**Kick-off: servo motor for packaging-machine axes**

We supply a large maker of packaging machines, who wants a low-inertia brushless servo motor for short, fast moves. It drives the axis directly, with no gearbox or brake. Volume is 8,000 a year. The price is reopened every year, so this is a middle-priced motor whose cost we must be able to keep lowering.

**Performance**
- 2.16 N m at continuous stall, 7.02 N m peak, 0.65 kW at 4,500 rpm, 6,600 rpm top speed.
- The customer's drive has a 560 to 680 V DC bus and gives 19 A peak at most.
- Rotor inertia at most 0.45 kg cm².
- Cogging at most 2% of stall torque, peak to peak.
- Position absolute within one turn, 18 bits. Winding temperature reported to the drive.

**Interfaces**
- IEC 60072 flange: 75 mm bolt circle, 60 j6 pilot, M5 screws driven from the motor's side.
- Shaft end 11 k6 x 23, 4 mm key, M4 end thread.
- One cable for everything, on an M23 plug. The fitter must be able to point the outlet forwards, backwards or to either side.

**Limits**
- At most 215 mm behind the mounting face with the outlet to the rear, and 125 mm high over the connector.
- Motors stand side by side at 80 mm centres, with outlets to the front or rear.
- At most 3.2 kg.

**Duty and surroundings**
- 245 N radial at the middle of the shaft end at 1,000 rpm, for 20,000 hours.
- Dry halls, air to 40 °C, no fan, bolted to a metal machine frame. IP50.
- Some customers will add a standard shaft seal; leave room for one.
- A workshop must be able to change the position sensor without disturbing the rotor or winding.

Processes and suppliers are open.

## Design

**What the brief comes down to**

The hard pair is 2.16 N m with little inertia, inside a frame whose bolt circle is fixed. The bearings see 245 N ahead of the flange. The winding must lose its heat without a fan. All lengths below run from the mounting face to the rear.

**Torque without inertia**

1. **Rotor 28 mm over the magnets, 75 mm long.** Torque goes with D²L and inertia with D⁴L. A 35 mm rotor of equal torque is 48 mm long, but as a solid cylinder it has 0.55 kg cm², over the limit. A 22 mm rotor is 122 mm long and makes the motor about 240 mm long, against 215. At 28 x 75 the cylinder has 0.35 kg cm²; the gaps between the magnets take off about 0.04, and shaft ends and balance rings add about 0.05, which makes 0.36.

2. **Neodymium magnets on the surface, eight poles, twelve teeth.** Ferrite has about a third of the remanence, and would need about three times the rotor volume. Each phase has four coils of 52 turns. With about 1.05 T in the gap, a winding factor of 0.866 and 0.96 for the turned packs of point 3, flux linkage is 2 x 208 x 0.866 x 0.96 x 1.05 T x 14.2 mm x 75 mm / 4 = 0.097 Wb.
   - Stall: 1.5 x 4 x 0.097 x 4.1 A = 2.4 N m cold, and about 2.2 with hot magnets.
   - Top speed: 0.097 x 2,765 rad/s x √3 = 465 V between lines, under the 560 V bus. More turns would lower the current but use up that margin.

3. **Three rotor packs, each turned 5° from the last.** Twelve teeth and eight poles cog every 15°, so three steps of 5° cancel most of it. A skewed magnet would do the same at a higher price. One sheet with three key notches 95° apart serves all packs: 90° is two poles, and the other 5° is the step.

4. **Magnets bonded, then banded with aramid.** At 6,600 rpm a 4.1 g magnet pulls with 0.0041 x 0.0125 x 691² = 24 N, or 0.12 MPa on its bond. The 0.2 mm band holds it if the bond fails, at about 6 MPa against over 1,000, and leaves a 0.5 mm air gap.

**A stator between four mounting screws**

5. **Stator 60 mm across.** The screws lie 37.5 mm from the axis, and their 8.5 mm heads need hollows of 5 mm radius. That leaves 32.5 mm, so a 60 mm stator has 2.5 mm of housing behind each hollow.

6. **Twelve separate teeth.** In a one-piece ring the wire must enter through slots about 1.2 mm wide, by needle. Separate teeth are wound from outside, then closed into a ring by tongue and groove.

7. **Extruded housing, shrunk on.** A die-cast tube needs draft: 1° over its 117.5 mm is 2 mm, most of that thin wall. An extrusion has none. The 6063-T6 housing is bored 0.09 mm under the stator and fitted at 170 °C. It clamps the teeth and takes their heat. With aluminium and steel 75 K warmer, 60 x 11.5e-6 x 75 = 0.05 mm of grip goes and 0.04 stays at nominal sizes; the tolerances of bore and ring must be set to keep some of it.

8. **Insulation.** PET liners wrap each coil side, and glass-filled PPS caps cover the tooth ends. Epoxy fills the winding and carries heat outwards. PET is good to about 130 °C, which sets the winding's limit.

**Bearings and the shaft end**

9. **Two 6001-2RS bearings, 113 mm apart.** The front one takes 245 x 135.5 / 113 = 294 N. Its life is (5,400 / 294)³ = 6,200 million turns, or 103,000 h at 1,000 rpm. Its 28 mm outside is also that of a 12 x 28 x 7 seal, so one straight bore takes both. A circlip holds the bearing. The rear one slides, because the aluminium outgrows the shaft by about 0.1 mm; a 40 N wave washer preloads both.

10. **Shaft of 42CrMo4.** Bending is highest at the 11.6 mm relief under the front bearing's rear edge: 5,340 N mm / 153 mm³ = 35 MPa. Even tripled for the notch, and with 23 MPa of shear at peak torque, it stays far under the fatigue limit of about 400. Peak torque presses the key with 7.02 / 0.0055 = 1,280 N, about 70 MPa on its side.

11. **Torque path.** Each pack passes a third of the peak, 2.34 N m, through its press fit; its key could take it alone at about 30 MPa. From stator to flange it goes through the housing's grip and four M3 screws: at 2 kN each, friction holds 4 x 2,000 x 0.15 x 0.0355 = 43 N m.

**Sensor, connector and leads**

12. **Encoder behind the rear shield, under its own cover.** It is a bought 18-bit optical unit, drawn into a 1:3 taper by a central screw. A flat spring arm stops its body from turning. The workshop reaches it without touching a bearing.

13. **Right-angle M23 receptacle on the cover's side.** On the end face, its 41 mm height would use up the whole 215 mm. On the side it turns through 325° between stops, held by friction.

14. **Wiring.** A ring-shaped board joins the coils and carries a keyed phase socket, which reaches through the rear shield. Three 0.75 mm² leads plug in there; earth has its own screw. The screened data pair runs outside the power leads' sleeve. A thermistor between two coil ends is read by the encoder. Slack lies round the encoder, so the cover can be held aside.

**Making, at 8,000 a year**

- Housing: extruded, sawn, bored, tapped, painted. One section serves its whole length.
- Shields and cover: A380 die castings with 0.5 mm stock on most machined faces. Pockets and draft are free once the die is paid for.
- Laminations: stamped from varnished 0.5 mm M400-50A and baked into packs. Thinner sheet loses less at 440 Hz but costs more.
- Caps: PPS moulded in one tool for both ends. Liners: die-cut and creased hot.
- Shaft: turned, milled, ground. Balance rings: turned brass. Encoder arm: stamped 301 spring steel.
- Bought: bearings, magnets, encoder, receptacle, plugs, keys, seals, screws.

**Assembly and service**

1. Bond, line, cap and wind each tooth. Close two half rings round a mandrel, solder on the board, lay in the thermistor.
2. Slide the hot housing over the ring until its shoulder seats; a dowel in one tooth's back groove sets the angle. Test at high voltage, then pot under vacuum.
3. Press front ring, keys and packs onto the shaft; bond magnets, press on the rear ring, band, magnetise, balance. Press on the rear bearing.
4. Fit the front bearing and circlip in the front shield, and press the rotor in. Guide it into the stator on a jig, against the magnets' pull.
5. Fit the rear shield over the phase socket, then the encoder and its arm.
6. Connect the leads, close the cover, store the encoder's offset, press in the key.

To change the encoder, take off the cover, unplug it and undo its screws; the offset is then stored again.

**Check against the brief**

- Stall 2.16 N m: to be tested. The estimate leaves about 2%; if it falls short, the stack must grow.
- Peak 7.02 N m at 19 A: to be tested; about 8 N m estimated with saturated iron.
- 0.65 kW at 4,500 rpm (1.38 N m): to be tested.
- 6,600 rpm: met on voltage at no load, 465 V against 560; the torque left there is to be tested.
- Inertia: met, about 0.36 kg cm² against 0.45.
- Cogging: to be tested.
- 18 bits, temperature report, single cable: met by the bought units.
- Flange, shaft end, screw access: met; the heads have at least 0.4 mm all round.
- Outlet direction: met. Turned sideways it reaches 42 mm from the centre before the plug is on, so not at 80 mm spacing.
- Length 193 mm of 215, height 111.6 mm of 125, width 70.6 mm at 80 mm centres: met.
- Mass: 2.8 kg estimated, to be weighed.
- Radial load and life: met for bearing fatigue, 103,000 h against 20,000; grease life to be tested.
- IP50: to be tested. Seal room: met, 7.8 mm deep.
- Sensor change: met.
- Cost: not costed; quotes must show the middle price, and where it can fall each year.

Weak spots:
- **Heat.** Stall makes 12 x 6.7 = 80 W in the copper. In free air the sides lose about 0.048 m² x 12 x 60 K = 35 W; at 80 mm centres two of the four face a neighbour 9 mm away, which leaves about 17 W. The machine frame must take the other 63 W. That path must be worked out, and a heat run in a row of motors must show the PET stays below 130 °C.
- **Push on the shaft end.** Only the front inner ring's press fit and the 40 N wave washer resist it, together an estimated 170 N in the loosest case. Hubs must be drawn on by the M4 thread, never hammered. The customer must still say what thrust the axis brings; more than 170 N needs a retaining ring ahead of that inner ring.

design.py (build123d, millimetres) builds the pieces and their assembly, and ends with product, the parts list, where each made piece names the folder of its shop programs. Its other words: bodies: what moves as one, the first standing still; joins: how the copies of a body hold; joints: a tree, each at 0 in the pose drawn; holds_by: the pair that keeps a setting, or hand, or load; flexible: thin and springy; stops: copies that meet at the end of a range; cables: drawn only; order: each copy with the way it comes from, and how far; show: about six seconds of the product at work; stands: false if it is held, hung or bolted down; mounted: what a wall, door or bench holds; part_of: the larger machine; in_place: wound, tied or threaded where it sits; yearly: how many are made in a year; spec: the ratings, loads, sizes and flows of such a product; drives: what moves each axis; tools: tool points with their payload; tolerances: datums, sizes and fits that matter, by piece. Part 1 of 2:

FILE: design.py
"""Low-inertia brushless servo motor, 75 mm bolt circle: 2.16 N m at stall, 0.65 kW at 4500 rpm, 400 V class.

The pieces are drawn about the shaft: z runs from the mounting face to the rear, +x points to the nameplate.
"""

import functools
import math

from build123d import *


# Mounting face: IEC 60072 flange 75, pilot 60 j6, holes for M5
FRAME = 70
BOLT_CIRCLE = 75
BOLT_HOLE = 5.8
PILOT_D = 60
PILOT_H = 2.1
FLANGE_W = 69.5
FLANGE_T = 8.5
FLANGE_R = 5

# Outline of housing, rear shield and cover flange
HOLLOW_R = 5  # corner hollows, about the mounting bolts
FLUTE_AT = 9.8
FLUTE_R = 5.5
FLUTE_DEPTH = 3.2
EDGE_R = 0.5
HOUSING_END = 126
SHIELD_END = 133.5
COVER_FLANGE_END = 139
COVER_END = 173
SHIELD_GROW = -0.1
COVER_GROW = 0.3

# Screws that tie the shields to the housing
TIE_CIRCLE = 71
TIE_ANGLES = (60, 150, 210, 300)
COVER_ANGLES = (30, 120, 240, 330)
FRONT_SINK_D, FRONT_SINK = 6, 4.2
REAR_SINK_D, REAR_SINK = 5.8, 3.3
TIE_LENGTH = 12
TIE_THREAD = 9.5
M3_CLEAR, M25_CLEAR = 3.4, 2.9
PITCH = {2.5: 0.45, 3: 0.5, 4: 0.7}  # ISO metric coarse threads
DRILL_POINT = 140

# Die castings
STOCK = 0.5  # on machined faces
DRAFT_OUT = 1.5
DRAFT_IN = 3
CAST_R = 1
ROOT_R = 0.8
POCKET_R = 1.6
RIB_T = 2.2
BOSS_D = 35

# Registers with their O-rings
FRONT_REGISTER = 58.5
REAR_REGISTER = 60.5
COVER_REGISTER = 57.5
REGISTER_PLAY = 0.04  # H7/f7, masked from the paint
SPIGOT_L = 5.5
SPIGOT_WALL = 2.8
CORD = 1.5
GLAND_DEPTH, GLAND_W, GLAND_AT = 1.2, 2, 1.8
LEAD_IN = 0.5
EXTRUDED_BORE = 57.5

# Bearings 6001-2RS/C3, circlip DIN 472, seat for a 12 x 28 x 7 shaft seal
BEARING_BORE, BEARING_D, BEARING_W = 12, 28, 8
INNER_RING_D, OUTER_RING_ID, BEARING_EDGE = 16.6, 23.2, 0.3
BALL_D, BALLS = 4.76, 8
SEAL_SUNK, SEAL_T = 0.2, 0.8
SEAL_LIP, SEAL_RIM, SEAL_DISH = 0.6, 0.5, 0.25
FRONT_BEARING_AT = 7
REAR_BEARING_AT = 120
SEAT_PLAY = 0.02  # the rear bearing slides as the shaft warms
ABUTMENT_D, ABUTMENT_T = 24, 2.5
MOUTH_CHAMFER = 1
CLIP_T, CLIP_GROOVE, CLIP_SLOT = 1.2, 29.4, 1.3
CLIP_B, CLIP_LUG, CLIP_HOLE, CLIP_GAP = 2.9, 4.8, 2, 5.4
CLIP_ANGLE = 173
WAVE_OD, WAVE_ID, WAVE_T, WAVE_H = 27.6, 23, 0.3, 1.7
WAVE_GAP = 1.4  # the washer is squeezed to this, and preloads both bearings

# Insides of the shields
FRONT_FLOOR = 2
FRONT_RIBS = 8
REAR_FLOOR = 131
REAR_BOSS_AT = 119
REAR_RIB_ANGLES = (45, 125, 170, 215, 329)
SHAFT_HOLE = 16
POST_D, POST_RIB = 6, 5
ARM_CIRCLE, ARM_ANGLES, ARM_THREAD = 42, (80, 260), 5.5
EARTH_AT, EARTH_ANGLE, EARTH_H = 22, 10, 1.2
PASS_AT, PASS_D = 22, 6.2  # the thermistor's lead goes through with its plug on
WINDOW_PLAY, WINDOW_R = 0.6, 0.8  # round the phase socket, also at its square corners

# Encoder cover
CUP_D = 63.2
CUP_DRAFT = 1
CUP_R, CUP_ROOT_R = 1.5, 0.7
CUP_ROOF = 2.5
CUP_ROOM_DRAFT = 1.5
PAD_X, PAD_W, PAD_END = 35, 28, 165.5
PAD_HOLE = 16
PAD_THREAD = 5.8

# Shaft end: IEC 11 k6 x 23, keyway DIN 6885, M4 end thread
END_D, END_L = 11, 23
END_CHAMFER = 0.7
END_THREAD = 10
CENTRE_D = 4.6
KEY_W, KEY_L, KEY_EDGE = 4, 15, 0.3
KEYWAY_W, KEYWAY_L, KEYWAY_DEPTH = 3.97, 17, 2.5  # 4 N9 at its tight limit: the key is pressed in
KEY_ANGLE = -25
LAND_AT = -1

# Shaft inside
SHOULDER_D = 14.8
COLLAR_D, COLLAR_L = 17.5, 4
CORE_BORE = 15
CORE_GRIP = 0.022  # p5 in shaved H6 bores: a pack holds 20 N m at the least, and stays under its yield
RING_GRIP = 0.04  # the brass outgrows the shaft by 0.012 when hot
JOURNAL_GRIP = 0.005  # k5: about 0.011 of the bearings' C3 clearance is left
PACK_KEY_W, PACK_KEY_L, PACK_KEY_EDGE = 2, 20, 0.2  # DIN 6885 A, one under each pack
PACK_KEYWAY_W, PACK_KEYWAY_DEPTH = 1.98, 1.2  # 2 P9
RELIEF_W, RELIEF_DEPTH = 1, 0.2
TAIL_D, SHAFT_END = 11.6, 138
TAPER_D, TAPER_L, TAPER = 8, 7, 1 / 3
TAIL_THREAD = 15

# Rotor: eight poles on three bonded packs, each turned a third of the cogging pitch on from the last
STACK_AT = 28.5
STACK_L, STACKS = 25, 3
SHEET = 0.5  # laminations of rotor and stator
POLES = 8
CORE_AF = 22
MAGNET_L, MAGNET_W, MAGNET_EDGE, ROTOR_D = 24.5, 8, 0.2, 28  # each magnet ends inside its own pack
RIDGE_D, MAGNET_PLAY = 24.6, 0.1  # ridges on the core's corners locate the magnets
NOTCH_W, NOTCH_TO = 2.04, 8.5
PUNCH_R = 0.25
BAND_T = 0.2
AIR_GAP = 0.5
RING_D, RING_L, RING_EDGE = 27, 3, 0.3
BOND = 0.02  # film of resin or grease

# Stator: twelve segments with tongue and groove
TEETH = 12
FIRST_TOOTH = 270  # phase U begins here, V and W on the next two teeth: U-V-W turns the shaft clockwise at the drive end (IEC 60034-8)
STATOR_D = 60
STATOR_GRIP = 0.09  # the housing is shrunk on at 170 C, and clamps the segments into a ring; 0.04 is left at full heat
UNDERCUT, UNDERCUT_W = 0.5, 2.5  # the sharp-edged stack clears the tool's corner radius, and lies on the shoulder
DOWEL_D, DOWEL_L, DOWEL_GRIP, DOWEL_AT = 2.5, 6, 0.02, 97  # under the nameplate: it clocks the stator by a segment's groove
GROOVE_W, GROOVE_AT = 2.6, 28.85
TOOTH_W = 4.6
SHOE_W, SHOE_BACK = 6.4, 15.7
YOKE_AT = 26
SLOT_R = 0.4
TONGUE_R, TONGUE_AT = 0.7, 28.4
PEG_HOLE, PEG_D, PEG_L, PEG_AT = 1.4, 1.3, 2, 27.4
LINER_T, LINER_LAP = 0.2, 1.2  # the liner laps over both insulators
FLAP_GAP, FLAP_LAP, FLAP_OVER = 0.05, 3, 1.8  # its long flap laps over its short one, and stands on between the end turns
WIRE_D = 0.6  # 52 turns a coil, where 57 of the thickest enamel have room; four coils in series a phase, in star
WALL, WALL_R, BASE_T = 1, 0.3, 1.5
INNER_CHEEK, OUTER_CHEEK = 5, 8.5  # the star board rests on the outer cheeks
PIN_D, PIN_L, PIN_PLAY, PIN_IN = 0.8, 7.5, 0.05, 3  # terminal pins, two in each rear insulator, set in epoxy: PPS is too brittle for a press fit
PIN_AT, PIN_SPAN, PIN_BOSS_D, PIN_BOSS_H = 27.1, 5, 2.6, 7
POT_FRONT, POT_REAR = 8.5, 12.5

# Star board, phase socket and thermistor
BOARD_OD, BOARD_ID, BOARD_T = 57.4, 32, 1.6
PIN_HOLE, SOCKET_HOLE = 1.2, 1.4  # a terminal pin's point finds its hole from 0.4 away
SOCKET_AT, SOCKET_W, SOCKET_T, SOCKET_H, SOCKET_KEY = 21.6, 14.6, 5.6, 22, 1.5
SOCKET_WALL, SOCKET_IN, SOCKET_HEAD = 0.9, 8, 6
SOCKET_PITCH, SOCKET_PIN, SOCKET_TAIL = 5, 1.1, 2.6
SENSOR_D, SENSOR_AT, SENSOR_PASS = 2.4, 19.5, 2.6

# Encoder and its torque arm
ENCODER_D, ENCODER_AT, ENCODER_L = 36, 140.5, 22
ENCODER_HUB = 10
ENCODER_SCREWS, ENCODER_BOSS = 28, 1
ENCODER_SCREW_L = 35
ENCODER_SCREW_AT = 159
LEDGE_AT, LEDGE_H = 10, 6
PLUG_L, PLUG_W, PLUG_H, PLUG_IN, PLUG_GRIP = 6, 4.3, 3, 3.5, 0.06
PLUG_SPAN = 8
ARM_T, ARM_OD, ARM_ID, ARM_EYE = 0.5, 20, 12, 6
ARM_BAR, ARM_LEAF, ARM_ROOT_R = 4, 0.8, 0.45

# M23 right-angle receptacle, swivelling
CONNECTOR_AT = 151
FOOT_W, FOOT_T, FOOT_R, FOOT_CIRCLE = 28, 3, 3, 32
NECK_D, NECK_H = 21, 13
FOOT_RING = 19
SKIRT_D, SKIRT_AT = 26, 7
UPRIGHT_W, UPRIGHT_R = 21, 6
HINGE_D, HINGE_AT = 2.5, -3
BARREL_D, BARREL_H, BARREL_FROM, BARREL_END = 26.6, 28, 0, 27
BARREL_RINGS = (12, 20)
FLAT_AT, FLAT_END = 11.5, 9
HEAD_BACK, HEAD_AT, HEAD_W = 13.5, 35, 16
MOUTH_D, MOUTH_END = 23, 42  # M23 x 1 for the cable plug's nut
INSERT_D, INSERT_AT, INSERT_L = 20, 18, 12
CONTACT_CIRCLE, CONTACT_FROM, CONTACT_TO = 11.5, 14, 39
POWER_PIN, SIGNAL_PIN = 2, 1
POWER_ANGLES = (150, 210, 270, 330)  # U, V, W, earth
SIGNAL_ANGLES = (75, 105, 15, 45)  # data +, data -, two spare for a brake
SWIVEL = (-110, 215)
STOP_W, STOP_H, STOP_OUT = 15, 2, 1.2  # the swivel's stop lug: degrees, height, projection

# Leads with their grommet, sleeve and earth terminal
POWER_LEAD, DATA_LEAD, SENSOR_LEAD = 1.8, 2.6, 2.2
GROMMET_D, GROMMET_BEAD, GROMMET_WAIST, GROMMET_LIP, GROMMET_SLIT = 7, 6.4, 5.7, 1, 0.1
BUNDLE_R = 2.5
SLEEVE_T, SLEEVE_FROM, SLEEVE_TO = 0.5, -4, 10
LOOP_BEND = 8.5
# The slack lies round the encoder, and lets the cover be lifted off and held aside: radius, angle and height of two points of each lead
PHASE_LOOPS = (((21.5, 266, 153), (20.5, 206, 166)), ((24.5, 268, 155), (23, 200, 166)), ((23.5, 290, 155), (24.5, 199, 168)))
EARTH_LOOP = ((24.5, 40, 151), (25.5, 152, 168))
DATA_LOOP = ((24, 75, 161), (21, 142, 168.5))
LUG_D, LUG_HOLE, LUG_W, LUG_T = 5.7, 3.2, 2.8, 0.75
LUG_AT, LUG_BARREL, LUG_TOP, LUG_CRIMP = 5, 3.3, 7.5, 4.8
LOCK_D, LOCK_T, LOCK_B, LOCK_SPLIT = 6.2, 0.8, 1.3, 0.25  # DIN 127 B, M3
EARTH_SCREW_L = 8

# Nameplate, blank
PLATE_L, PLATE_W, PLATE_T, PLATE_R, PLATE_AT = 62, 33, 0.2, 2.5, 70

# Places worked out from the sizes
BOLT_AT = BOLT_CIRCLE / 2 / math.sqrt(2)
CORE_L = STACKS * STACK_L
STACK_END = STACK_AT + CORE_L
PACK_LAYERS = round(STACK_L / SHEET)
LAYERS = STACKS * PACK_LAYERS
STATOR_BORE = ROTOR_D + 2 * (BAND_T + AIR_GAP)
HALF_PITCH = 180 / TEETH
TOOTH_ANGLES = [FIRST_TOOTH + 2 * HALF_PITCH * k for k in range(TEETH)]
SKEW = 360 / math.lcm(TEETH, POLES) / STACKS
PACK_TURNS = [(k - 1) * (2 * 360 / POLES + SKEW) for k in range(STACKS)]  # each pack takes the key in a notch of its own
PACK_MIDDLES = [STACK_AT + STACK_L * (k + 0.5) for k in range(STACKS)]
SOCKET_ANGLE = TOOTH_ANGLES[1]
SENSOR_ANGLE = TOOTH_ANGLES[2] + HALF_PITCH  # the one gap that no series link of the board crosses
SOCKET_PINS = [(SOCKET_AT, side * SOCKET_PITCH) for side in (-1, 0, 1)]  # U, V, W
PINS = [(PIN_AT, side * PIN_SPAN / 2) for side in (-1, 1)]
FILM = LINER_T / math.cos(math.radians(HALF_PITCH))  # a flap's thickness, seen across its tooth
COIL_GAP, LAP_GAP = FLAP_GAP + FILM + BOND, FLAP_GAP + 2 * (FILM + BOND)
SADDLE_R = TOOTH_W / 2 + LINER_T
COIL_FROM, COIL_TO = SHOE_BACK + LINER_T, YOKE_AT - LINER_T
LAP_AT = COIL_TO - FLAP_LAP
WOUND_AT, WOUND_END = STACK_AT - BASE_T, STACK_END + BASE_T
WOUND_L = WOUND_END - WOUND_AT
LINER_L, FLAP_L = CORE_L + 2 * LINER_LAP, WOUND_L + 2 * FLAP_OVER
BOARD_AT = WOUND_END + OUTER_CHEEK
BOARD_TOP = BOARD_AT + BOARD_T
SOCKET_TOP = BOARD_TOP + SOCKET_H
FRONT_BOSS_END = FRONT_BEARING_AT + BEARING_W + ABUTMENT_T
WAVE_SEAT = REAR_BEARING_AT + BEARING_W + WAVE_GAP
EARTH_TOP = SHIELD_END + EARTH_H
ARM_AT = ENCODER_AT - ENCODER_BOSS - ARM_T
RING_BORE = CORE_BORE + CORE_GRIP - RING_GRIP
PLUG_AT = ENCODER_AT + ENCODER_L - LEDGE_H / 2
COLLAR_END = STACK_AT - RING_L
SEAT_END = STACK_END + RING_L + 1
UP = (Align.CENTER, Align.CENTER, Align.MIN)
DOWN = (Align.CENTER, Align.CENTER, Align.MAX)


def tan(degrees):
    return math.tan(math.radians(degrees))


def at_angle(radius, degrees, z=0):
    return (radius * math.cos(math.radians(degrees)), radius * math.sin(math.radians(degrees)), z)


def circle_of(diameter, angles, z=0):
    return [at_angle(diameter / 2, a, z) for a in angles]


def half_section(points, rounded=(), radius=CAST_R):
    """The face (radius, z) that a round body is revolved from; the corners listed are rounded."""
    with BuildSketch(Plane.XZ) as section:
        Polygon(*points, align=None)
        if rounded:
            fillet([v for v in section.vertices() if any(math.dist((v.X, v.Y), points[k]) < 1e-6 for k in rounded)], radius)
    return section.sketch


def tapped_hole(d, thread):
    """A blind tapped hole down from z = 0: the thread, three pitches of core hole, the drill's point."""
    core, depth = (d - PITCH[d]) / 2, thread + 3 * PITCH[d]
    with BuildPart() as hole:
        revolve(half_section([(0, 0), (d / 2, 0), (d / 2, -thread), (core, -thread), (core, -depth), (0, -depth - core / tan(DRILL_POINT / 2))]), Axis.Z)
    return hole.part


def flange_outline():
    with BuildSketch() as outline:
        RectangleRounded(FLANGE_W, FLANGE_W, FLANGE_R)
    return outline.sketch


def frame_outline(grow=0):
    """Square with four hollowed corners and two flutes in each of two opposite sides."""
    with BuildSketch() as outline:
        Rectangle(FRAME + 2 * grow, FRAME + 2 * grow)
        with GridLocations(2 * (BOLT_AT - HOLLOW_R) + FRAME / 2, 2 * (BOLT_AT - HOLLOW_R) + FRAME / 2, 2, 2):
            RectangleRounded(FRAME / 2 - 2 * grow, FRAME / 2 - 2 * grow, HOLLOW_R - grow, mode=Mode.SUBTRACT)
        with GridLocations(2 * FLUTE_AT, FRAME + 2 * (FLUTE_R - FLUTE_DEPTH), 2, 2):
            Circle(FLUTE_R - grow, mode=Mode.SUBTRACT)
        fillet([v for v in outline.vertices() if max(abs(v.X), abs(v.Y)) > FRAME / 2 + grow - 0.01], EDGE_R)
    return outline.sketch


def drafted_plate(outline, parting, end, angle=DRAFT_OUT):
    """A cast plate of that outline, which narrows from the die's parting to its other face."""
    with BuildPart() as plate:
        extrude(Plane.XY.offset(parting) * outline, amount=end - parting, dir=(0, 0, 1))
        draft(plate.faces().filter_by(Plane.XY, reverse=True), Plane((0, 0, parting), z_dir=(0, 0, end - parting)), angle)
    return plate.part


def spigot_profile(register, root, way):
    """A spigot's outside (radius, z) from its root to its tip: land, O-ring gland, land, lead-in."""
    r = (register - REGISTER_PLAY) / 2
    steps = [(r, 0), (r, GLAND_AT), (register / 2 - GLAND_DEPTH, GLAND_AT), (register / 2 - GLAND_DEPTH, GLAND_AT + GLAND_W), (r, GLAND_AT + GLAND_W), (r, SPIGOT_L - LEAD_IN), (r - LEAD_IN, SPIGOT_L)]
    return [(radius, root + way * z) for radius, z in steps]


def stud(d, root, tip):
    """A drafted round boss or core pin on the z axis, d across at its root."""
    with BuildPart() as pin:
        revolve(half_section([(0, root), (d / 2, root), (d / 2 - abs(tip - root) * tan(DRAFT_IN), tip), (0, tip)]), Axis.Z)
    return pin.part


def pocket(outline, top, floor):
    with BuildPart() as room:
        add(drafted_plate(outline, top, floor, DRAFT_IN))
        fillet(room.edges().filter_by_position(Axis.Z, floor - 0.01, floor + 0.01), CAST_R)
    return room.part


def pockets(register, ribs, top, floor):
    """The drafted, rounded pockets between a shield's bearing boss, its spigot and its ribs (angle, width)."""
    with BuildSketch() as plan:
        Circle(register / 2 - SPIGOT_WALL)
        Circle(BOSS_D / 2 + CAST_R, mode=Mode.SUBTRACT)
        for angle, width in ribs:
            with Locations(Rotation(0, 0, angle)):
                Rectangle(register, width, align=(Align.MIN, Align.CENTER), mode=Mode.SUBTRACT)
        fillet([v for v in plan.vertices() if abs(v.Y) > 0.01], POCKET_R)
    return [pocket(outline, top, floor) for outline in plan.faces()]


def rooted(points, fillets=(3,)):
    """A ring that stands on a cast face, from its section (inner root, inner tip, outer tip, outer root), with a fillet at its root."""
    (inner, root), *_, (outer, _) = points
    sunk = root - math.copysign(0.2, points[1][1] - root)
    with BuildPart() as ring:
        revolve(half_section([*points, (outer + CAST_R, root), (outer + CAST_R, sunk), (inner - CAST_R, sunk), (inner - CAST_R, root)], fillets, ROOT_R), Axis.Z)
    return ring.part


def cast_spigot(register, root, way, fillets=(3,)):
    """A spigot as cast, with stock outside, on its tip and on the face that it stands on."""
    r, inner, lean = register / 2 + STOCK, register / 2 - SPIGOT_WALL, SPIGOT_L * tan(DRAFT_IN)
    foot, tip = root + way * STOCK, root + way * (STOCK + SPIGOT_L)
    return rooted([(inner, foot), (inner + lean, tip), (r, tip), (r + lean, foot)], fillets)


def cast_boss(root, tip):
    """A bearing boss as cast, before its bore is cored."""
    return rooted([(BEARING_BORE / 4, root), (BEARING_BORE / 4, tip), (BOSS_D / 2 - abs(tip - root) * tan(DRAFT_IN), tip), (BOSS_D / 2, root)])


@functools.cache
def front_shield_casting():
    back, face, end = FLANGE_T + STOCK, -PILOT_H - STOCK, FRONT_BOSS_END + STOCK
    pilot = PILOT_D / 2 + STOCK
    with BuildPart() as casting:
        add(drafted_plate(flange_outline(), back, -STOCK))
        add(rooted([(BEARING_BORE / 4, -STOCK), (BEARING_BORE / 4, face), (pilot, face), (pilot + PILOT_H * tan(DRAFT_IN), -STOCK)]))  # pilot
        add(cast_spigot(FRONT_REGISTER, FLANGE_T, 1))
        add(cast_boss(back, end))
        add(pockets(FRONT_REGISTER, [(360 / FRONT_RIBS * k, RIB_T) for k in range(FRONT_RIBS)], back, FRONT_FLOOR), mode=Mode.SUBTRACT)
        with GridLocations(2 * BOLT_AT, 2 * BOLT_AT, 2, 2):
            add(stud(BOLT_HOLE - STOCK, back, -STOCK), mode=Mode.SUBTRACT)  # cored for the drill
        seat, step = BEARING_D / 2 - STOCK, FRONT_BEARING_AT + BEARING_W - STOCK
        hole = ABUTMENT_D / 2 - STOCK
        revolve(half_section([(0, face), (seat + 0.2, face), (seat - 0.3, step), (hole, step), (hole - 0.2, end), (0, end)], (2,), ROOT_R), Axis.Z, mode=Mode.SUBTRACT)  # cored bore
    return casting.part


def front_face_profile():
    return [(FRAME, 0), (PILOT_D / 2, 0), (PILOT_D / 2, LEAD_IN - PILOT_H), (PILOT_D / 2 - LEAD_IN, -PILOT_H)]


def front_bore_profile():
    r, clip, wall = BEARING_D / 2, FRONT_BEARING_AT - CLIP_SLOT, FRONT_BEARING_AT + BEARING_W
    return [(r + MOUTH_CHAMFER, -PILOT_H), (r, MOUTH_CHAMFER * 0.6 - PILOT_H), (r, clip), (CLIP_GROOVE / 2, clip), (CLIP_GROOVE / 2, FRONT_BEARING_AT), (r, FRONT_BEARING_AT), (r, wall), (ABUTMENT_D / 2, wall), (ABUTMENT_D / 2, FRONT_BOSS_END)]


def make_front_shield():
    spigot = spigot_profile(FRONT_REGISTER, FLANGE_T, 1)
    with BuildPart() as shield:
        add(front_shield_casting())
        turned = [*front_face_profile(), *front_bore_profile(), (BOSS_D / 2 + 2, FRONT_BOSS_END), (BOSS_D / 2 + 2, FLANGE_T + SPIGOT_L), *spigot[::-1], (FRAME, FLANGE_T)]
        revolve(half_section(turned), Axis.Z, mode=Mode.INTERSECT)  # mounting face, pilot, bearing seat, spigot
        with GridLocations(2 * BOLT_AT, 2 * BOLT_AT, 2, 2):
            Cylinder(BOLT_HOLE / 2, FLANGE_T, align=UP, mode=Mode.SUBTRACT)
        with Locations(*circle_of(TIE_CIRCLE, TIE_ANGLES)):
            Cylinder(M3_CLEAR / 2, FLANGE_T, align=UP, mode=Mode.SUBTRACT)
            Cylinder(FRONT_SINK_D / 2, FRONT_SINK, align=UP, mode=Mode.SUBTRACT)
    return shield.part


def housing_bore_profile():
    """From the rear: register, lead-in, stator seat, undercut, the stator's shoulder, front register."""
    rear, seat, front, step = REAR_REGISTER / 2, (STATOR_D - STATOR_GRIP) / 2, FRONT_REGISTER / 2, STACK_END + 3
    undercut = [(seat, STACK_AT + UNDERCUT_W), (seat + UNDERCUT, STACK_AT + UNDERCUT_W - UNDERCUT / tan(20)), (seat + UNDERCUT, STACK_AT)]
    return [(rear + LEAD_IN, HOUSING_END), (rear, HOUSING_END - 2 * LEAD_IN), (rear, step), (seat, step - 2), *undercut, (front, STACK_AT), (front, FLANGE_T + 2 * LEAD_IN), (front + LEAD_IN, FLANGE_T)]


DOWEL = Plane((FRAME / 2, 0, DOWEL_AT), x_dir=(0, 0, 1), z_dir=(1, 0, 0))


def make_housing():
    with BuildPart() as housing:
        extrude(Plane.XY.offset(FLANGE_T) * frame_outline(), amount=HOUSING_END - FLANGE_T)
        revolve(half_section([(0, HOUSING_END), *housing_bore_profile(), (0, FLANGE_T)]), Axis.Z, mode=Mode.SUBTRACT)
        with Locations(*circle_of(TIE_CIRCLE, TIE_ANGLES, FLANGE_T)):
            add(tapped_hole(3, TIE_THREAD), rotation=(180, 0, 0), mode=Mode.SUBTRACT)
        with Locations(*circle_of(TIE_CIRCLE, TIE_ANGLES, HOUSING_END)):
            add(tapped_hole(3, TIE_THREAD), mode=Mode.SUBTRACT)
        with Locations(DOWEL):
            Cylinder((DOWEL_D - DOWEL_GRIP) / 2, DOWEL_L, align=DOWN, mode=Mode.SUBTRACT)
    return housing.part


def make_stator_dowel():
    """ISO 2338."""
    with BuildPart() as dowel:
        Cylinder(DOWEL_D / 2, DOWEL_L, align=UP)
        chamfer(dowel.edges().filter_by(GeomType.CIRCLE), 0.1 * DOWEL_D)
    return dowel.part


def socket_outline(grow=0):
    """The phase socket about its middle pin; its two outer corners are cut off as the key."""
    with BuildSketch() as outline:
        Rectangle(SOCKET_T + 2 * grow, SOCKET_W + 2 * grow)
        chamfer(outline.vertices().group_by(Axis.X)[-1], SOCKET_KEY + grow / 2)
    return outline.sketch


def socket_window(top, floor):
    """The cored way for the phase socket, which its draft leads in."""
    with BuildSketch() as outline:
        add(socket_outline(WINDOW_PLAY))
        fillet(outline.vertices(), WINDOW_R)
    return Rotation(0, 0, SOCKET_ANGLE) * Pos(SOCKET_AT, 0) * drafted_plate(outline.sketch, floor, top, -DRAFT_IN)


ARM_POSTS = circle_of(ARM_CIRCLE, ARM_ANGLES, ARM_AT)
EARTH_POST = at_angle(EARTH_AT, EARTH_ANGLE, EARTH_TOP)


@functools.cache
def rear_shield_casting():
    front, back, end = HOUSING_END - STOCK, SHIELD_END + STOCK, REAR_BOSS_AT - STOCK
    ribs = [*((a, RIB_T) for a in REAR_RIB_ANGLES), *((a, POST_RIB) for a in (*ARM_ANGLES, EARTH_ANGLE))]
    with BuildPart() as casting:
        add(drafted_plate(frame_outline(SHIELD_GROW), back, front))
        add(cast_spigot(REAR_REGISTER, HOUSING_END, -1))
        add(cast_spigot(COVER_REGISTER, SHIELD_END, 1, (0, 3)))
        add(cast_boss(front, end))
        add(pockets(REAR_REGISTER, ribs, front, REAR_FLOOR), mode=Mode.SUBTRACT)
        for x, y, top in (*ARM_POSTS, EARTH_POST):
            with Locations((x, y)):
                add(stud(POST_D, back, top + STOCK))  # posts for the torque arm and the earth terminal
        with Locations(at_angle(PASS_AT, SENSOR_ANGLE)):
            add(stud(PASS_D, REAR_FLOOR - 2 * CAST_R, back), mode=Mode.SUBTRACT)  # way for the thermistor's lead
        add(socket_window(front - CAST_R, back + CAST_R), mode=Mode.SUBTRACT)
        seat, step = BEARING_D / 2 - STOCK, WAVE_SEAT - STOCK
        revolve(half_section([(0, end), (seat + 0.2, end), (seat - 0.2, step), (SHAFT_HOLE / 2 + 0.25, step), (SHAFT_HOLE / 2, back), (0, back)], (2,), ROOT_R), Axis.Z, mode=Mode.SUBTRACT)  # cored bore
    return casting.part


def rear_bore_profile():
    r = (BEARING_D + SEAT_PLAY) / 2
    return [(r + LEAD_IN, REAR_BOSS_AT), (r, REAR_BOSS_AT + LEAD_IN), (r, WAVE_SEAT), (SHAFT_HOLE / 2 - 1, WAVE_SEAT)]


def make_rear_shield():
    front, rear = spigot_profile(REAR_REGISTER, HOUSING_END, -1), spigot_profile(COVER_REGISTER, SHIELD_END, 1)
    with BuildPart() as shield:
        add(rear_shield_casting())
        turned = [(FRAME, HOUSING_END), *front, (BOSS_D / 2 + 2, HOUSING_END - SPIGOT_L), (BOSS_D / 2 + 2, REAR_BOSS_AT), *rear_bore_profile(), (SHAFT_HOLE / 2 - 1, SHIELD_END + SPIGOT_L), *rear[::-1], (FRAME, SHIELD_END)]
        revolve(half_section(turned), Axis.Z, mode=Mode.INTERSECT)  # both faces, both spigots, bearing seat
        with Locations(*ARM_POSTS, EARTH_POST):
            Cylinder(POST_D / 2, 2 * STOCK, align=UP, mode=Mode.SUBTRACT)  # spot faces
        with Locations(*ARM_POSTS):
            add(tapped_hole(2.5, ARM_THREAD), mode=Mode.SUBTRACT)
        with Locations(EARTH_POST, *circle_of(TIE_CIRCLE, COVER_ANGLES, EARTH_TOP)):
            Cylinder(3 / 2, EARTH_TOP - HOUSING_END + STOCK, align=DOWN, mode=Mode.SUBTRACT)
        with Locations(*circle_of(TIE_CIRCLE, TIE_ANGLES, SHIELD_END)):
            Cylinder(M3_CLEAR / 2, SHIELD_END - HOUSING_END, align=DOWN, mode=Mode.SUBTRACT)
            Cylinder(REAR_SINK_D / 2, REAR_SINK, align=DOWN, mode=Mode.SUBTRACT)
    return shield.part


PAD = Plane((-PAD_X, 0, CONNECTOR_AT), x_dir=(0, 0, 1), z_dir=(-1, 0, 0))  # the connector's seat
FOOT_HOLES = circle_of(FOOT_CIRCLE, (45, 135, 225, 315))


def cover_room():
    front, roof, mouth = SHIELD_END - STOCK, COVER_END - CUP_ROOF, COVER_REGISTER / 2 - STOCK + 0.1
    with BuildPart() as room:
        revolve(half_section([(0, front), (mouth, front), (mouth - (roof - front) * tan(CUP_ROOM_DRAFT), roof), (0, roof)], (2,), CUP_R), Axis.Z)
    return room.part


@functools.cache
def encoder_cover_casting():
    front = SHIELD_END - STOCK
    root, top = (CUP_D / 2 - (z - COVER_FLANGE_END) * tan(CUP_DRAFT) for z in (front, COVER_END))
    with BuildPart() as casting:
        revolve(half_section([(0, front), (root, front), (top, COVER_END), (0, COVER_END)], (2,), CUP_R), Axis.Z)  # cup
        with BuildSketch(Plane.XY.offset(front)):
            with Locations((-PAD_X - 2 * STOCK, 0)):
                RectangleRounded(PAD_X / 2, PAD_W + 2 * STOCK, CAST_R, align=(Align.MIN, Align.CENTER))  # connector pad
        extrude(amount=PAD_END - front, taper=CUP_DRAFT)
        fillet(casting.edges(Select.NEW).filter_by_position(Axis.Z, SHIELD_END, COVER_END), CAST_R)
        add(drafted_plate(frame_outline(COVER_GROW), front, COVER_FLANGE_END))
        fillet(casting.edges(Select.NEW).group_by(Axis.Z)[-1], CUP_ROOT_R)
        add(cover_room(), mode=Mode.SUBTRACT)
        with Locations(PAD):
            add(stud(PAD_HOLE + 1, 2 * STOCK, -PAD_X / 2), mode=Mode.SUBTRACT)  # way for the leads
    return casting.part


def cover_bore_profile():
    r, end = COVER_REGISTER / 2, SHIELD_END + SPIGOT_L + 0.5
    return [(r + LEAD_IN, SHIELD_END), (r, SHIELD_END + 2 * LEAD_IN), (r, end), (r - 1, end + 1)]


def make_encoder_cover():
    bore = cover_bore_profile()
    with BuildPart() as cover:
        add(encoder_cover_casting())
        revolve(half_section([(0, SHIELD_END - 1), (FRAME, SHIELD_END - 1), (FRAME, SHIELD_END), *bore, (0, bore[-1][1])]), Axis.Z, mode=Mode.SUBTRACT)  # face and register
        split(bisect_by=PAD, keep=Keep.BOTTOM)
        with Locations(*circle_of(TIE_CIRCLE, COVER_ANGLES, SHIELD_END)):
            Cylinder(M3_CLEAR / 2, COVER_FLANGE_END - SHIELD_END, align=UP, mode=Mode.SUBTRACT)
        with Locations(PAD):
            with Locations(*FOOT_HOLES):
                add(tapped_hole(2.5, PAD_THREAD), mode=Mode.SUBTRACT)
    return cover.part


def shaft_profile():
    """The shaft's outside (radius, z) from the drive end to the tail, without its reliefs."""
    end, journal, shoulder, collar, seat = END_D / 2, (BEARING_BORE + JOURNAL_GRIP) / 2, SHOULDER_D / 2, COLLAR_D / 2, (CORE_BORE + CORE_GRIP) / 2
    front, rear = FRONT_BEARING_AT + BEARING_W, REAR_BEARING_AT + BEARING_W + 0.5
    return [(end - END_CHAMFER, -END_L), (end, END_CHAMFER - END_L), (end, LAND_AT), (journal, LAND_AT + 0.5), (journal, front), (shoulder, front), (shoulder, COLLAR_END - COLLAR_L - 1.5),
            (collar, COLLAR_END - COLLAR_L), (collar, COLLAR_END), (seat, COLLAR_END), (seat, SEAT_END), (shoulder, SEAT_END + 1), (shoulder, REAR_BEARING_AT), (journal, REAR_BEARING_AT),
            (journal, rear), (TAIL_D / 2, rear + 1), (TAIL_D / 2, SHAFT_END - LEAD_IN), (TAIL_D / 2 - LEAD_IN, SHAFT_END)]


RELIEFS = [(BEARING_BORE, FRONT_BEARING_AT + BEARING_W - RELIEF_W), (CORE_BORE, COLLAR_END), (BEARING_BORE, REAR_BEARING_AT)]  # run-outs for the grinding wheel
TAPER_SMALL = TAPER_D - TAPER_L * TAPER
PACK_KEY_AT = CORE_BORE / 2 - PACK_KEYWAY_DEPTH


def make_shaft():
    with BuildPart() as shaft:
        revolve(half_section([(0, -END_L), *shaft_profile(), (0, SHAFT_END)]), Axis.Z)
        for d, z in RELIEFS:
            revolve(half_section([(d / 2 - RELIEF_DEPTH, z), (d, z), (d, z + RELIEF_W), (d / 2 - RELIEF_DEPTH, z + RELIEF_W)]), Axis.Z, mode=Mode.SUBTRACT)
        with Locations((0, 0, -END_L)):
            add(tapped_hole(4, END_THREAD), rotation=(180, 0, 0), mode=Mode.SUBTRACT)
            Cone(CENTRE_D / 2, 0, CENTRE_D / 2 / tan(30), align=UP, mode=Mode.SUBTRACT)  # centre
        floor = SHAFT_END - TAPER_L
        revolve(half_section([(0, SHAFT_END), (TAPER_D / 2, SHAFT_END), (TAPER_SMALL / 2, floor), (0, floor - TAPER_SMALL / 2 / tan(DRILL_POINT / 2))]), Axis.Z, mode=Mode.SUBTRACT)  # 1:3 taper for the encoder
        with Locations((0, 0, SHAFT_END)):
            add(tapped_hole(3, TAIL_THREAD), mode=Mode.SUBTRACT)
        with BuildSketch(Plane.YZ.offset(END_D / 2 - KEYWAY_DEPTH)):
            with Locations((0, -END_L)):
                SlotOverall(2 * KEYWAY_L, KEYWAY_W, rotation=90)
        extrude(amount=KEY_W, mode=Mode.SUBTRACT)
        with BuildSketch(Plane.YZ.offset(PACK_KEY_AT)):
            with Locations(*[(0, z) for z in PACK_MIDDLES]):
                SlotOverall(PACK_KEY_L, PACK_KEYWAY_W, rotation=90)
        extrude(amount=PACK_KEY_W, mode=Mode.SUBTRACT)
    return shaft.part


def make_key():
    with BuildPart() as key:
        Box(KEY_L, KEY_W, KEY_W, align=UP)
        chamfer(key.edges().filter_by(Axis.X), KEY_EDGE)
    return key.part


def make_pack_key():
    with BuildPart() as key:
        with BuildSketch():
            SlotOverall(PACK_KEY_L, PACK_KEY_W)
        extrude(amount=PACK_KEY_W)
        chamfer(key.faces().sort_by(Axis.Z)[0].edges() + key.faces().sort_by(Axis.Z)[-1].edges(), PACK_KEY_EDGE)
    return key.part


def make_balance_ring():
    bore, rim, edge = RING_BORE / 2, RING_D / 2, RING_EDGE
    with BuildPart() as ring:
        revolve(half_section([(bore + edge, 0), (rim - edge, 0), (rim, edge), (rim, RING_L - edge), (rim - edge, RING_L), (bore + edge, RING_L), (bore, RING_L - edge), (bore, edge)]), Axis.Z)
    return ring.part


def rotor_outline():
    """Eight flats for the magnets, with a ridge between each two."""
    with BuildSketch() as outline:
        Circle(RIDGE_D / 2)
        with PolarLocations(CORE_AF / 2, POLES):
            Rectangle(ROTOR_D, MAGNET_W + MAGNET_PLAY, align=(Align.MIN, Align.CENTER), mode=Mode.SUBTRACT)
        fillet(outline.vertices(), PUNCH_R)
    return outline.sketch


def key_notches():
    with BuildSketch() as notches:
        for turn in PACK_TURNS:
            with Locations(Location(at_angle(NOTCH_TO, turn), (0, 0, turn))):
                RectangleRounded(NOTCH_W, NOTCH_W, PUNCH_R, align=(Align.MAX, Align.CENTER))
    return notches.sketch


def make_rotor_lamination():
    with BuildPart() as lamination:
        extrude(rotor_outline(), amount=SHEET)
        Hole(CORE_BORE / 2)
        extrude(key_notches(), amount=SHEET, mode=Mode.SUBTRACT)
    return lamination.part


def magnet_outline():
    with BuildSketch() as loaf:
        with Locations((CORE_AF / 2 + BOND, 0)):
            Rectangle(ROTOR_D, MAGNET_W, align=(Align.MIN, Align.CENTER))
        Circle(ROTOR_D / 2, mode=Mode.INTERSECT)
        chamfer(loaf.vertices().group_by(Axis.X)[0], MAGNET_EDGE)
    return loaf.sketch


def make_magnet():
    with BuildPart() as magnet:
        extrude(magnet_outline(), amount=MAGNET_L / 2, both=True)
    return magnet.part


def make_rotor_band():
    with BuildPart() as band:
        with BuildSketch():
            Circle(ROTOR_D / 2 + BAND_T)
            Circle(ROTOR_D / 2 + BOND, mode=Mode.SUBTRACT)
        extrude(amount=CORE_L)
    return band.part


def slot_edge(x, gap):
    """How far from a tooth's middle its half of the slot ends, gap short of the next segment."""
    return x * tan(HALF_PITCH) - gap


def segment_outline():
    """One tooth with its shoe and its share of the yoke; the tooth lies along x."""
    with BuildSketch() as outline:
        Polygon((YOKE_AT, -slot_edge(YOKE_AT, 0)), (STATOR_D, -slot_edge(STATOR_D, 0)), (STATOR_D, slot_edge(STATOR_D, 0)), (YOKE_AT, slot_edge(YOKE_AT, 0)), align=None)
        Circle(STATOR_D / 2, mode=Mode.INTERSECT)
        Rectangle(YOKE_AT, TOOTH_W, align=(Align.MIN, Align.CENTER))
        Rectangle(SHOE_BACK, SHOE_W, align=(Align.MIN, Align.CENTER))
        Circle(STATOR_BORE / 2, mode=Mode.SUBTRACT)
        fillet([v for v in outline.vertices() if abs(abs(v.Y) - TOOTH_W / 2) < 0.01], SLOT_R)
        with Locations(at_angle(TONGUE_AT, HALF_PITCH)):
            Circle(TONGUE_R - BOND)  # tongue
        with Locations(at_angle(TONGUE_AT, -HALF_PITCH)):
            Circle(TONGUE_R, mode=Mode.SUBTRACT)  # groove
        with Locations((GROOVE_AT, 0)):
            RectangleRounded(GROOVE_W, GROOVE_W, PUNCH_R, align=(Align.MIN, Align.CENTER), mode=Mode.SUBTRACT)  # for the winder's jaw and the dowel
    return outline.sketch


def make_stator_lamination():
    with BuildPart() as lamination:
        extrude(segment_outline(), amount=SHEET)
        with Locations((PEG_AT, 0)):
            Hole(PEG_HOLE / 2)
    return lamination.part


def on_slot_edge(x, gap):
    return (x, slot_edge(x, gap))


FLAP_FROM = COIL_FROM + 2 * SLOT_R


def liner_section():
    """Round one side of a coil: short flap, yoke, tooth, shoe, long flap."""
    outer = [on_slot_edge(YOKE_AT, LAP_GAP - BOND - FILM), (YOKE_AT, TOOTH_W / 2), (SHOE_BACK, TOOTH_W / 2), on_slot_edge(SHOE_BACK, FLAP_GAP)]
    inner = [on_slot_edge(COIL_FROM, FLAP_GAP + FILM), (COIL_FROM, SADDLE_R), (COIL_TO, SADDLE_R), on_slot_edge(COIL_TO, LAP_GAP - BOND)]
    with BuildSketch() as section:
        Polygon(on_slot_edge(LAP_AT, LAP_GAP - BOND - FILM), *outer, on_slot_edge(COIL_TO, FLAP_GAP), on_slot_edge(COIL_TO, FLAP_GAP + FILM), *inner, on_slot_edge(LAP_AT, LAP_GAP - BOND), align=None)
        for folds, radius in ((inner, SLOT_R - LINER_T), (outer, SLOT_R)):
            fillet([section.vertices().sort_by_distance((*fold, 0))[0] for fold in folds], radius)
    return section.sketch


def flap_section(gap=FLAP_GAP):
    """The part of the long flap that stands on between the end turns."""
    with BuildSketch() as section:
        Polygon(on_slot_edge(FLAP_FROM, FLAP_GAP + FILM), on_slot_edge(COIL_TO, FLAP_GAP + FILM), on_slot_edge(COIL_TO, gap), on_slot_edge(FLAP_FROM, gap), align=None)
    return section.sketch


def make_slot_liner():
    with BuildPart() as liner:
        extrude(liner_section(), amount=LINER_L / 2, both=True)
        extrude(flap_section(), amount=FLAP_L / 2, both=True)
    return liner.part


def insulator_body():
    """Saddle between two cheeks, the outer with the terminals' bosses, on a base that repeats the tooth's outline; z = 0 is the top of that base."""
    foot, lean = FRONT_REGISTER / 2 - 0.5, tan(1)
    with BuildPart() as body:
        with BuildSketch(Plane.YZ.offset(COIL_FROM - 0.5)):
            Circle(SADDLE_R)
            split(bisect_by=Plane.ZX)
        extrude(amount=COIL_TO - COIL_FROM + 1)
        roots = []
        for x, way, half, high in ((COIL_FROM, -1, slot_edge(COIL_FROM - WALL, 0.1), INNER_CHEEK), (COIL_TO, 1, slot_edge(COIL_TO, 0.2), OUTER_CHEEK)):
            with BuildSketch() as cheek:
                with Locations((x + way * (WALL + high * lean) / 2, 0)):
                    Rectangle(WALL + high * lean, 2 * half)
            extrude(amount=high, taper=0.5)
            roots.append(cheek.sketch)
        with Locations((COIL_TO, 0, PIN_BOSS_H)):
            Box(4 * WALL, PIN_SPAN + PIN_BOSS_D + WALL, OUTER_CHEEK, align=UP, mode=Mode.SUBTRACT)  # way for the coil's tails
        with BuildSketch():
            with Locations(*PINS):
                Circle(PIN_BOSS_D / 2)
        extrude(amount=PIN_BOSS_H, taper=0.5)
        with BuildSketch():
            with Locations((COIL_TO, 0)):
                Rectangle(foot, 2 * slot_edge(COIL_TO, 0.2), align=(Align.MIN, Align.CENTER))
            Circle(foot, mode=Mode.INTERSECT)
            add(roots)
            with Locations((SHOE_BACK, 0)):
                Rectangle(YOKE_AT - SHOE_BACK, 2 * SADDLE_R, align=(Align.MIN, Align.CENTER))
            with Locations((SHOE_BACK, TOOTH_W / 2 + YOKE_AT / 2), (SHOE_BACK, -TOOTH_W / 2 - YOKE_AT / 2)):
                RectangleRounded(YOKE_AT - SHOE_BACK, YOKE_AT, SLOT_R, align=(Align.MIN, Align.CENTER), mode=Mode.SUBTRACT)  # rebates for the liners
        extrude(amount=BASE_T, dir=(0, 0, -1))
        fillet(body.edges().filter_by(Axis.Y).filter_by_position(Axis.Z, -0.01, 0.01).sort_by(Axis.X)[-1], WALL_R)
    return body.part


def make_tooth_insulator():
    with BuildPart() as insulator:
        add(insulator_body())
        fillet(insulator.edges().filter_by(GeomType.ELLIPSE), WALL_R)
        with BuildSketch() as hollow:
            with Locations((COIL_FROM, 0)):
                RectangleRounded(COIL_TO - COIL_FROM, 2 * (SADDLE_R - WALL), WALL_R, align=(Align.MIN, Align.CENTER))
        extrude(amount=-BASE_T, mode=Mode.SUBTRACT)  # cored from below
        with BuildSketch():
            add(hollow.sketch)
            split(bisect_by=Plane.ZX)
        revolve(axis=Axis.X, mode=Mode.SUBTRACT)
        with Locations(*[(x, y, PIN_BOSS_H) for x, y in PINS]):
            Cylinder((PIN_D + PIN_PLAY) / 2, PIN_IN, align=DOWN, mode=Mode.SUBTRACT)
        with Locations((PEG_AT, 0, -BASE_T)):
            Cylinder(PEG_D / 2, PEG_L, align=DOWN)
        chamfer(insulator.faces().sort_by(Axis.Z)[0].edges(), 0.2)
    return insulator.part


def make_terminal_pin():
    with BuildPart() as pin:
        Cylinder(PIN_D / 2, PIN_L, align=UP)
        chamfer(pin.edges().filter_by(GeomType.CIRCLE), 0.3 * PIN_D)
    return pin.part


def coil_section(corner=WIRE_D / 2):
    """One side of a coil, lower where the liner's flaps lap; without round corners, the room that it takes."""
    play = BOND if corner else -BOND
    inner, near, far = SADDLE_R + play, COIL_FROM + play, COIL_TO - play
    ends = [on_slot_edge(near, COIL_GAP), (near, inner), (far, inner), on_slot_edge(far, LAP_GAP)]
    with BuildSketch() as section:
        Polygon(*ends, on_slot_edge(LAP_AT, LAP_GAP), on_slot_edge(LAP_AT - WIRE_D, COIL_GAP), align=None)
        if corner:
            fillet([section.vertices().sort_by_distance((*end, 0))[0] for end in ends], corner)
    return section.sketch


def coil_tails(bore=PIN_D + 2 * BOND):
    """Each end of the wire rises from the end turns, and is wrapped twice round its pin."""
    rise, level = COIL_TO - WIRE_D, PIN_BOSS_H + WIRE_D
    with BuildPart() as tails:
        for x, y in PINS:
            with BuildLine() as way:
                FilletPolyline((rise, y, SADDLE_R), (rise, y, level), (x, y, level), radius=WIRE_D)
            with BuildSketch(Plane.XY.offset(SADDLE_R)):
                with Locations((rise, y)):
                    Circle(WIRE_D / 2)
            sweep(path=way.wire())
            with Locations((x, y, PIN_BOSS_H)):
                Cylinder(PIN_D / 2 + WIRE_D, 2 * WIRE_D, align=UP)
                Cylinder(bore / 2, 2 * WIRE_D, align=UP, mode=Mode.SUBTRACT)
    return tails.part


def make_coil():
    """The winding pack of one tooth, with both tails; z = 0 is where its rear end turns begin."""
    with BuildPart() as coil:
        extrude(coil_section(), amount=WOUND_L / 2, dir=(0, 0, -1))
        mirror(about=Plane.XZ)
        revolve(coil_section(), Axis.X, 180)  # end turns
        mirror(about=Plane.XY.offset(-WOUND_L / 2))
        add(coil_tails())
    return coil.part


SENSOR_SEAT = SENSOR_AT * math.sin(math.radians(HALF_PITCH))
SENSOR_TIP = WOUND_END + math.sqrt((SENSOR_SEAT - COIL_GAP + (SENSOR_D / 2 + BOND) / math.cos(math.radians(HALF_PITCH))) ** 2 - SENSOR_SEAT**2)  # it lies on two coil ends
SENSOR_TOP = WOUND_END + POT_REAR + 1


def make_thermistor():
    with BuildPart() as sensor:
        with Locations((0, 0, -SENSOR_D / 2)):
            Cylinder(SENSOR_D / 2, SENSOR_TOP - SENSOR_TIP + SENSOR_D / 2, align=UP)
        fillet(sensor.faces().sort_by(Axis.Z)[0].edges(), SENSOR_D / 2 - 0.1)
    return sensor.part

def make_potting():
    """Resin round both coil ends and the star board, joined through the slot openings; what soaks into the windings isn't drawn"""
    bore, front, top = STATOR_BORE / 2 + 0.05, FRONT_REGISTER / 2 - BOND, WOUND_END + POT_REAR
    wide, narrow = [(r - BOND, z) for r, z in housing_bore_profile()[2:4]]
    with BuildPart() as wound_end:
        add(insulator_body())
        revolve(coil_section(0), Axis.X, 180)
        with BuildSketch():
            Polygon(*[(x, side * slot_edge(x, -BOND)) for x, side in ((SHOE_BACK, -1), (YOKE_AT, -1), (YOKE_AT, 1), (SHOE_BACK, 1))], align=None)
        extrude(amount=-BASE_T)  # the slots, with liners and coil sides
        with BuildSketch():
            add(flap_section(-BOND))
            mirror(about=Plane.XZ)
        extrude(amount=FLAP_OVER, dir=(0, 0, 1))
    with BuildPart() as potting:
        revolve(half_section([(bore, WOUND_AT - POT_FRONT), (front, WOUND_AT - POT_FRONT), (front, STACK_AT), (bore, STACK_AT)]), Axis.Z)
        revolve(half_section([(bore, STACK_END), (narrow[0], STACK_END), narrow, wide, (wide[0], top), (bore, top)]), Axis.Z)
        with BuildSketch(Plane.XY.offset(STACK_AT)):
            with PolarLocations((bore + SHOE_BACK) / 2 + 0.2, TEETH, FIRST_TOOTH + HALF_PITCH):
                Rectangle(SHOE_BACK - bore - 0.2, 1)
        extrude(amount=CORE_L)
        with PolarLocations(0, TEETH, FIRST_TOOTH):
            with Locations(Location((0, 0, WOUND_AT), (180, 0, 0)), Location((0, 0, WOUND_END))):
                add(wound_end.part, mode=Mode.SUBTRACT)
            with Locations((0, 0, WOUND_END)):
                add(coil_tails(PIN_D / 2), mode=Mode.SUBTRACT)
            with Locations(*[(x, y, WOUND_END + PIN_BOSS_H - PIN_IN) for x, y in PINS]):
                Cylinder(PIN_D / 2, PIN_L, align=UP, mode=Mode.SUBTRACT)
        revolve(half_section([(BOARD_ID / 2, BOARD_AT), (BOARD_OD / 2, BOARD_AT), (BOARD_OD / 2, BOARD_TOP), (BOARD_ID / 2, BOARD_TOP)]), Axis.Z, mode=Mode.SUBTRACT)
        with Locations(SOCKET):
            add(make_phase_socket(), mode=Mode.SUBTRACT)
        with Locations(at_angle(SENSOR_AT, SENSOR_ANGLE, SENSOR_TIP)):
            add(make_thermistor(), mode=Mode.SUBTRACT)
    return potting.part


def make_star_board():
    with BuildPart() as board:
        with BuildSketch():
            Circle(BOARD_OD / 2)
            Circle(BOARD_ID / 2, mode=Mode.SUBTRACT)
            for places, hole, count, start in ((PINS, PIN_HOLE, TEETH, FIRST_TOOTH), (SOCKET_PINS, SOCKET_HOLE, 1, SOCKET_ANGLE)):
                with PolarLocations(0, count, start):
                    with Locations(*places):
                        Circle(hole / 2, mode=Mode.SUBTRACT)
            with Locations(at_angle(SENSOR_AT, SENSOR_ANGLE)):
                Circle(SENSOR_PASS / 2, mode=Mode.SUBTRACT)
        extrude(amount=BOARD_T)
    return board.part


SOCKET = Location(at_angle(SOCKET_AT, SOCKET_ANGLE, BOARD_TOP), (0, 0, SOCKET_ANGLE))


def make_phase_socket():
    """It stands on the star board, and reaches through the rear shield; its contacts aren't drawn"""
    with BuildPart() as socket:
        extrude(socket_outline(), amount=SOCKET_H)
        chamfer(socket.faces().sort_by(Axis.Z)[-1].edges(), 0.4)
        extrude(Plane.XY.offset(SOCKET_H) * socket_outline(-SOCKET_WALL), amount=-SOCKET_IN, mode=Mode.SUBTRACT)
        with GridLocations(0, SOCKET_PITCH, 1, len(SOCKET_PINS)):
            Cylinder(SOCKET_PIN / 2, SOCKET_TAIL, align=DOWN)
    return socket.part


def make_phase_plug():
    """z = 0 is the socket's rim."""
    with BuildPart() as plug:
        extrude(socket_outline(PLUG_GRIP / 2 - SOCKET_WALL), amount=1 - SOCKET_IN)
        chamfer(plug.faces().sort_by(Axis.Z)[0].edges(), LEAD_IN)
        extrude(socket_outline(), amount=SOCKET_HEAD)
    return plug.part


BALL_CIRCLE = (BEARING_BORE + BEARING_D) / 2


def make_bearing_inner_ring():
    with BuildPart() as ring:
        Cylinder(INNER_RING_D / 2, BEARING_W, align=UP)
        Hole(BEARING_BORE / 2)
        chamfer(ring.edges().filter_by(GeomType.CIRCLE).group_by(SortBy.RADIUS)[0], BEARING_EDGE)
        with Locations((0, 0, BEARING_W / 2)):
            Torus(BALL_CIRCLE / 2, BALL_D / 2 + BOND, mode=Mode.SUBTRACT)  # raceway
    return ring.part


def make_bearing_outer_ring():
    with BuildPart() as ring:
        Cylinder(BEARING_D / 2, BEARING_W, align=UP)
        chamfer(ring.edges().filter_by(GeomType.CIRCLE), BEARING_EDGE)
        Hole(OUTER_RING_ID / 2)
        with Locations((0, 0, BEARING_W / 2)):
            Torus(BALL_CIRCLE / 2, BALL_D / 2 + BOND, mode=Mode.SUBTRACT)  # raceway
    return ring.part


def make_bearing_balls():
    with BuildPart() as balls:
        Cylinder(BALL_CIRCLE / 2 + 0.9, 1.2)  # cage
        Hole(BALL_CIRCLE / 2 - 0.9)
        with PolarLocations(BALL_CIRCLE / 2, BALLS):
            Sphere(BALL_D / 2)
    return balls.part


def make_bearing_seal():
    with BuildPart() as seal:
        Cylinder(OUTER_RING_ID / 2, SEAL_T, align=UP)
        Hole(INNER_RING_D / 2 + 0.05)
        with BuildSketch(Plane.XY, Plane.XY.offset(SEAL_T - SEAL_DISH)):
            Circle(OUTER_RING_ID / 2 - SEAL_RIM)
            Circle(INNER_RING_D / 2 + SEAL_LIP, mode=Mode.SUBTRACT)
        extrude(amount=SEAL_DISH, mode=Mode.SUBTRACT)  # between lip and rim
    return seal.part


def make_circlip():
    outer = CLIP_GROOVE / 2
    reach, across = outer - CLIP_LUG + CLIP_HOLE, CLIP_GAP / 2 + CLIP_HOLE
    turn = math.asin(across / reach)
    with BuildPart() as ring:
        with BuildSketch() as flat:
            Circle(outer + CLIP_B)
            with Locations((0, -0.2 * CLIP_B)):
                Circle(outer - 0.8 * CLIP_B, mode=Mode.SUBTRACT)  # the ring thins towards its lugs
            with Locations(Rotation(0, 0, math.degrees(turn))):
                with Locations((-CLIP_GAP / 4, -outer)):
                    Rectangle(2 * CLIP_HOLE + CLIP_GAP / 2, 2 * CLIP_LUG)
            mirror(about=Plane.YZ)
            Circle(outer, mode=Mode.INTERSECT)
            Rectangle(CLIP_GAP, 2 * outer, align=(Align.CENTER, Align.MAX), mode=Mode.SUBTRACT)
            fillet(flat.vertices(), 0.2 * CLIP_B)
            with Locations(*[(side * across, -reach * math.cos(turn)) for side in (-1, 1)]):
                Circle(CLIP_HOLE / 2, mode=Mode.SUBTRACT)  # for the pliers
        extrude(amount=CLIP_T)
    return ring.part


def wave_edge(radius):
    wave = (WAVE_H - WAVE_T) / 2
    return Edge.make_spline([at_angle(radius, a, wave + wave * math.cos(math.radians(3 * a))) for a in range(0, 360, 10)], periodic=True)


def make_wave_washer():
    with BuildPart() as washer:
        extrude(Face.make_surface_from_curves(wave_edge(WAVE_ID / 2), wave_edge(WAVE_OD / 2)), amount=WAVE_T, dir=(0, 0, 1))
    return washer.part


def ring_bore(register):
    return register - 2.5


def make_o_ring(bore):
    with BuildPart() as ring:
        Torus((bore + CORD) / 2, CORD / 2)
    return ring.part


def make_cap_screw(d, length):
    """ISO 4762."""
    head, key = {2.5: (4.5, 2), 3: (5.5, 2.5)}[d]
    with BuildPart() as screw:
        Cylinder(head / 2, d, align=UP)
        chamfer(screw.faces().sort_by(Axis.Z)[-1].edges(), 0.1 * d)
        Cylinder(d / 2, length, align=DOWN)
        chamfer(screw.faces().sort_by(Axis.Z)[0].edges(), 0.12 * d)
        with BuildSketch(Plane.XY.offset(d)):
            RegularPolygon(key / 2, 6, major_radius=False)
        extrude(amount=-0.55 * d, mode=Mode.SUBTRACT)
    return screw.part


def make_encoder_plug(grip=PLUG_GRIP):
    with BuildPart() as plug:
        with BuildSketch(Plane.YZ):
            Rectangle(PLUG_W + grip, PLUG_H)
            with Locations((PLUG_W / 4, PLUG_H / 2)):
                Rectangle(1, 1)  # key
        extrude(amount=PLUG_L)
    return plug.part


PLUGS = [(LEDGE_AT - PLUG_IN, side * PLUG_SPAN / 2, PLUG_AT) for side in (1, -1)]  # data, thermistor


def make_encoder_body():
    with BuildPart() as body:
        Cylinder(ENCODER_D / 2, ENCODER_L, align=UP)
        chamfer(body.edges().filter_by(GeomType.CIRCLE), LEAD_IN)
        with GridLocations(ENCODER_SCREWS, 0, 2, 1):
            Cylinder(2.5, ENCODER_BOSS, align=DOWN)
            with Locations((0, 0, -ENCODER_BOSS)):
                Cylinder(2.5 / 2, ENCODER_BOSS + 6, align=UP, mode=Mode.SUBTRACT)
        Hole(ENCODER_HUB / 2 + 0.05)
        with Locations((LEDGE_AT + ENCODER_D / 2, 0, ENCODER_L)):
            Box(ENCODER_D, ENCODER_D, 2 * LEDGE_H, mode=Mode.SUBTRACT)  # ledge
        with Locations(*[(x, y, z - ENCODER_AT) for x, y, z in PLUGS]):
            add(make_encoder_plug(grip=0), mode=Mode.SUBTRACT)  # keyed sockets
    return body.part


def make_encoder_shaft():
    """z = 0 is the motor shaft's end."""
    top, seat = ENCODER_SCREW_AT - SHAFT_END, TAPER_L - 1
    with BuildPart() as shaft:
        revolve(half_section([(1.6, -seat), ((TAPER_D - seat * TAPER) / 2, -seat), ((TAPER_D + TAPER) / 2, 1), (ENCODER_HUB / 2, 1), (ENCODER_HUB / 2, top), (1.6, top)]), Axis.Z)
    return shaft.part


ARM_EYES = [*circle_of(ENCODER_SCREWS, (0, 180)), *circle_of(ARM_CIRCLE, (90, 270))]


def arm_outline():
    """A cross-type leaf coupling: a floating bar, with two leaves to the encoder and two, square to them, to the shield."""
    x, y = ENCODER_SCREWS / 2, ARM_CIRCLE / 2
    with BuildSketch() as outline:
        Rectangle(2 * ENCODER_D, ARM_BAR, rotation=math.degrees(math.atan2(y, x)))
        Rectangle(2 * x + ARM_LEAF, 2 * y + ARM_LEAF, mode=Mode.INTERSECT)
        with PolarLocations(0, 2):
            with Locations((x, y / 2)):
                Rectangle(ARM_LEAF, y)
            with Locations((x / 2, y)):
                Rectangle(x, ARM_LEAF)
        with Locations(*ARM_EYES):
            Circle(ARM_EYE / 2)
        Circle(ARM_OD / 2)
        fillet(outline.vertices().filter_by(lambda v: abs(v.Y) > 0.01 and abs(abs(v.X) - ARM_EYE / 2) > 0.01), ARM_ROOT_R)
    return outline.sketch


def make_torque_arm():
    """It holds the encoder with about 900 N m/rad, and follows the shaft with under 160 N/mm sideways and 6 N/mm along it."""
    with BuildPart() as arm:
        extrude(arm_outline(), amount=ARM_T)
        Hole(ARM_ID / 2)
        with Locations(*ARM_EYES):
            Hole(M25_CLEAR / 2)
    return arm.part
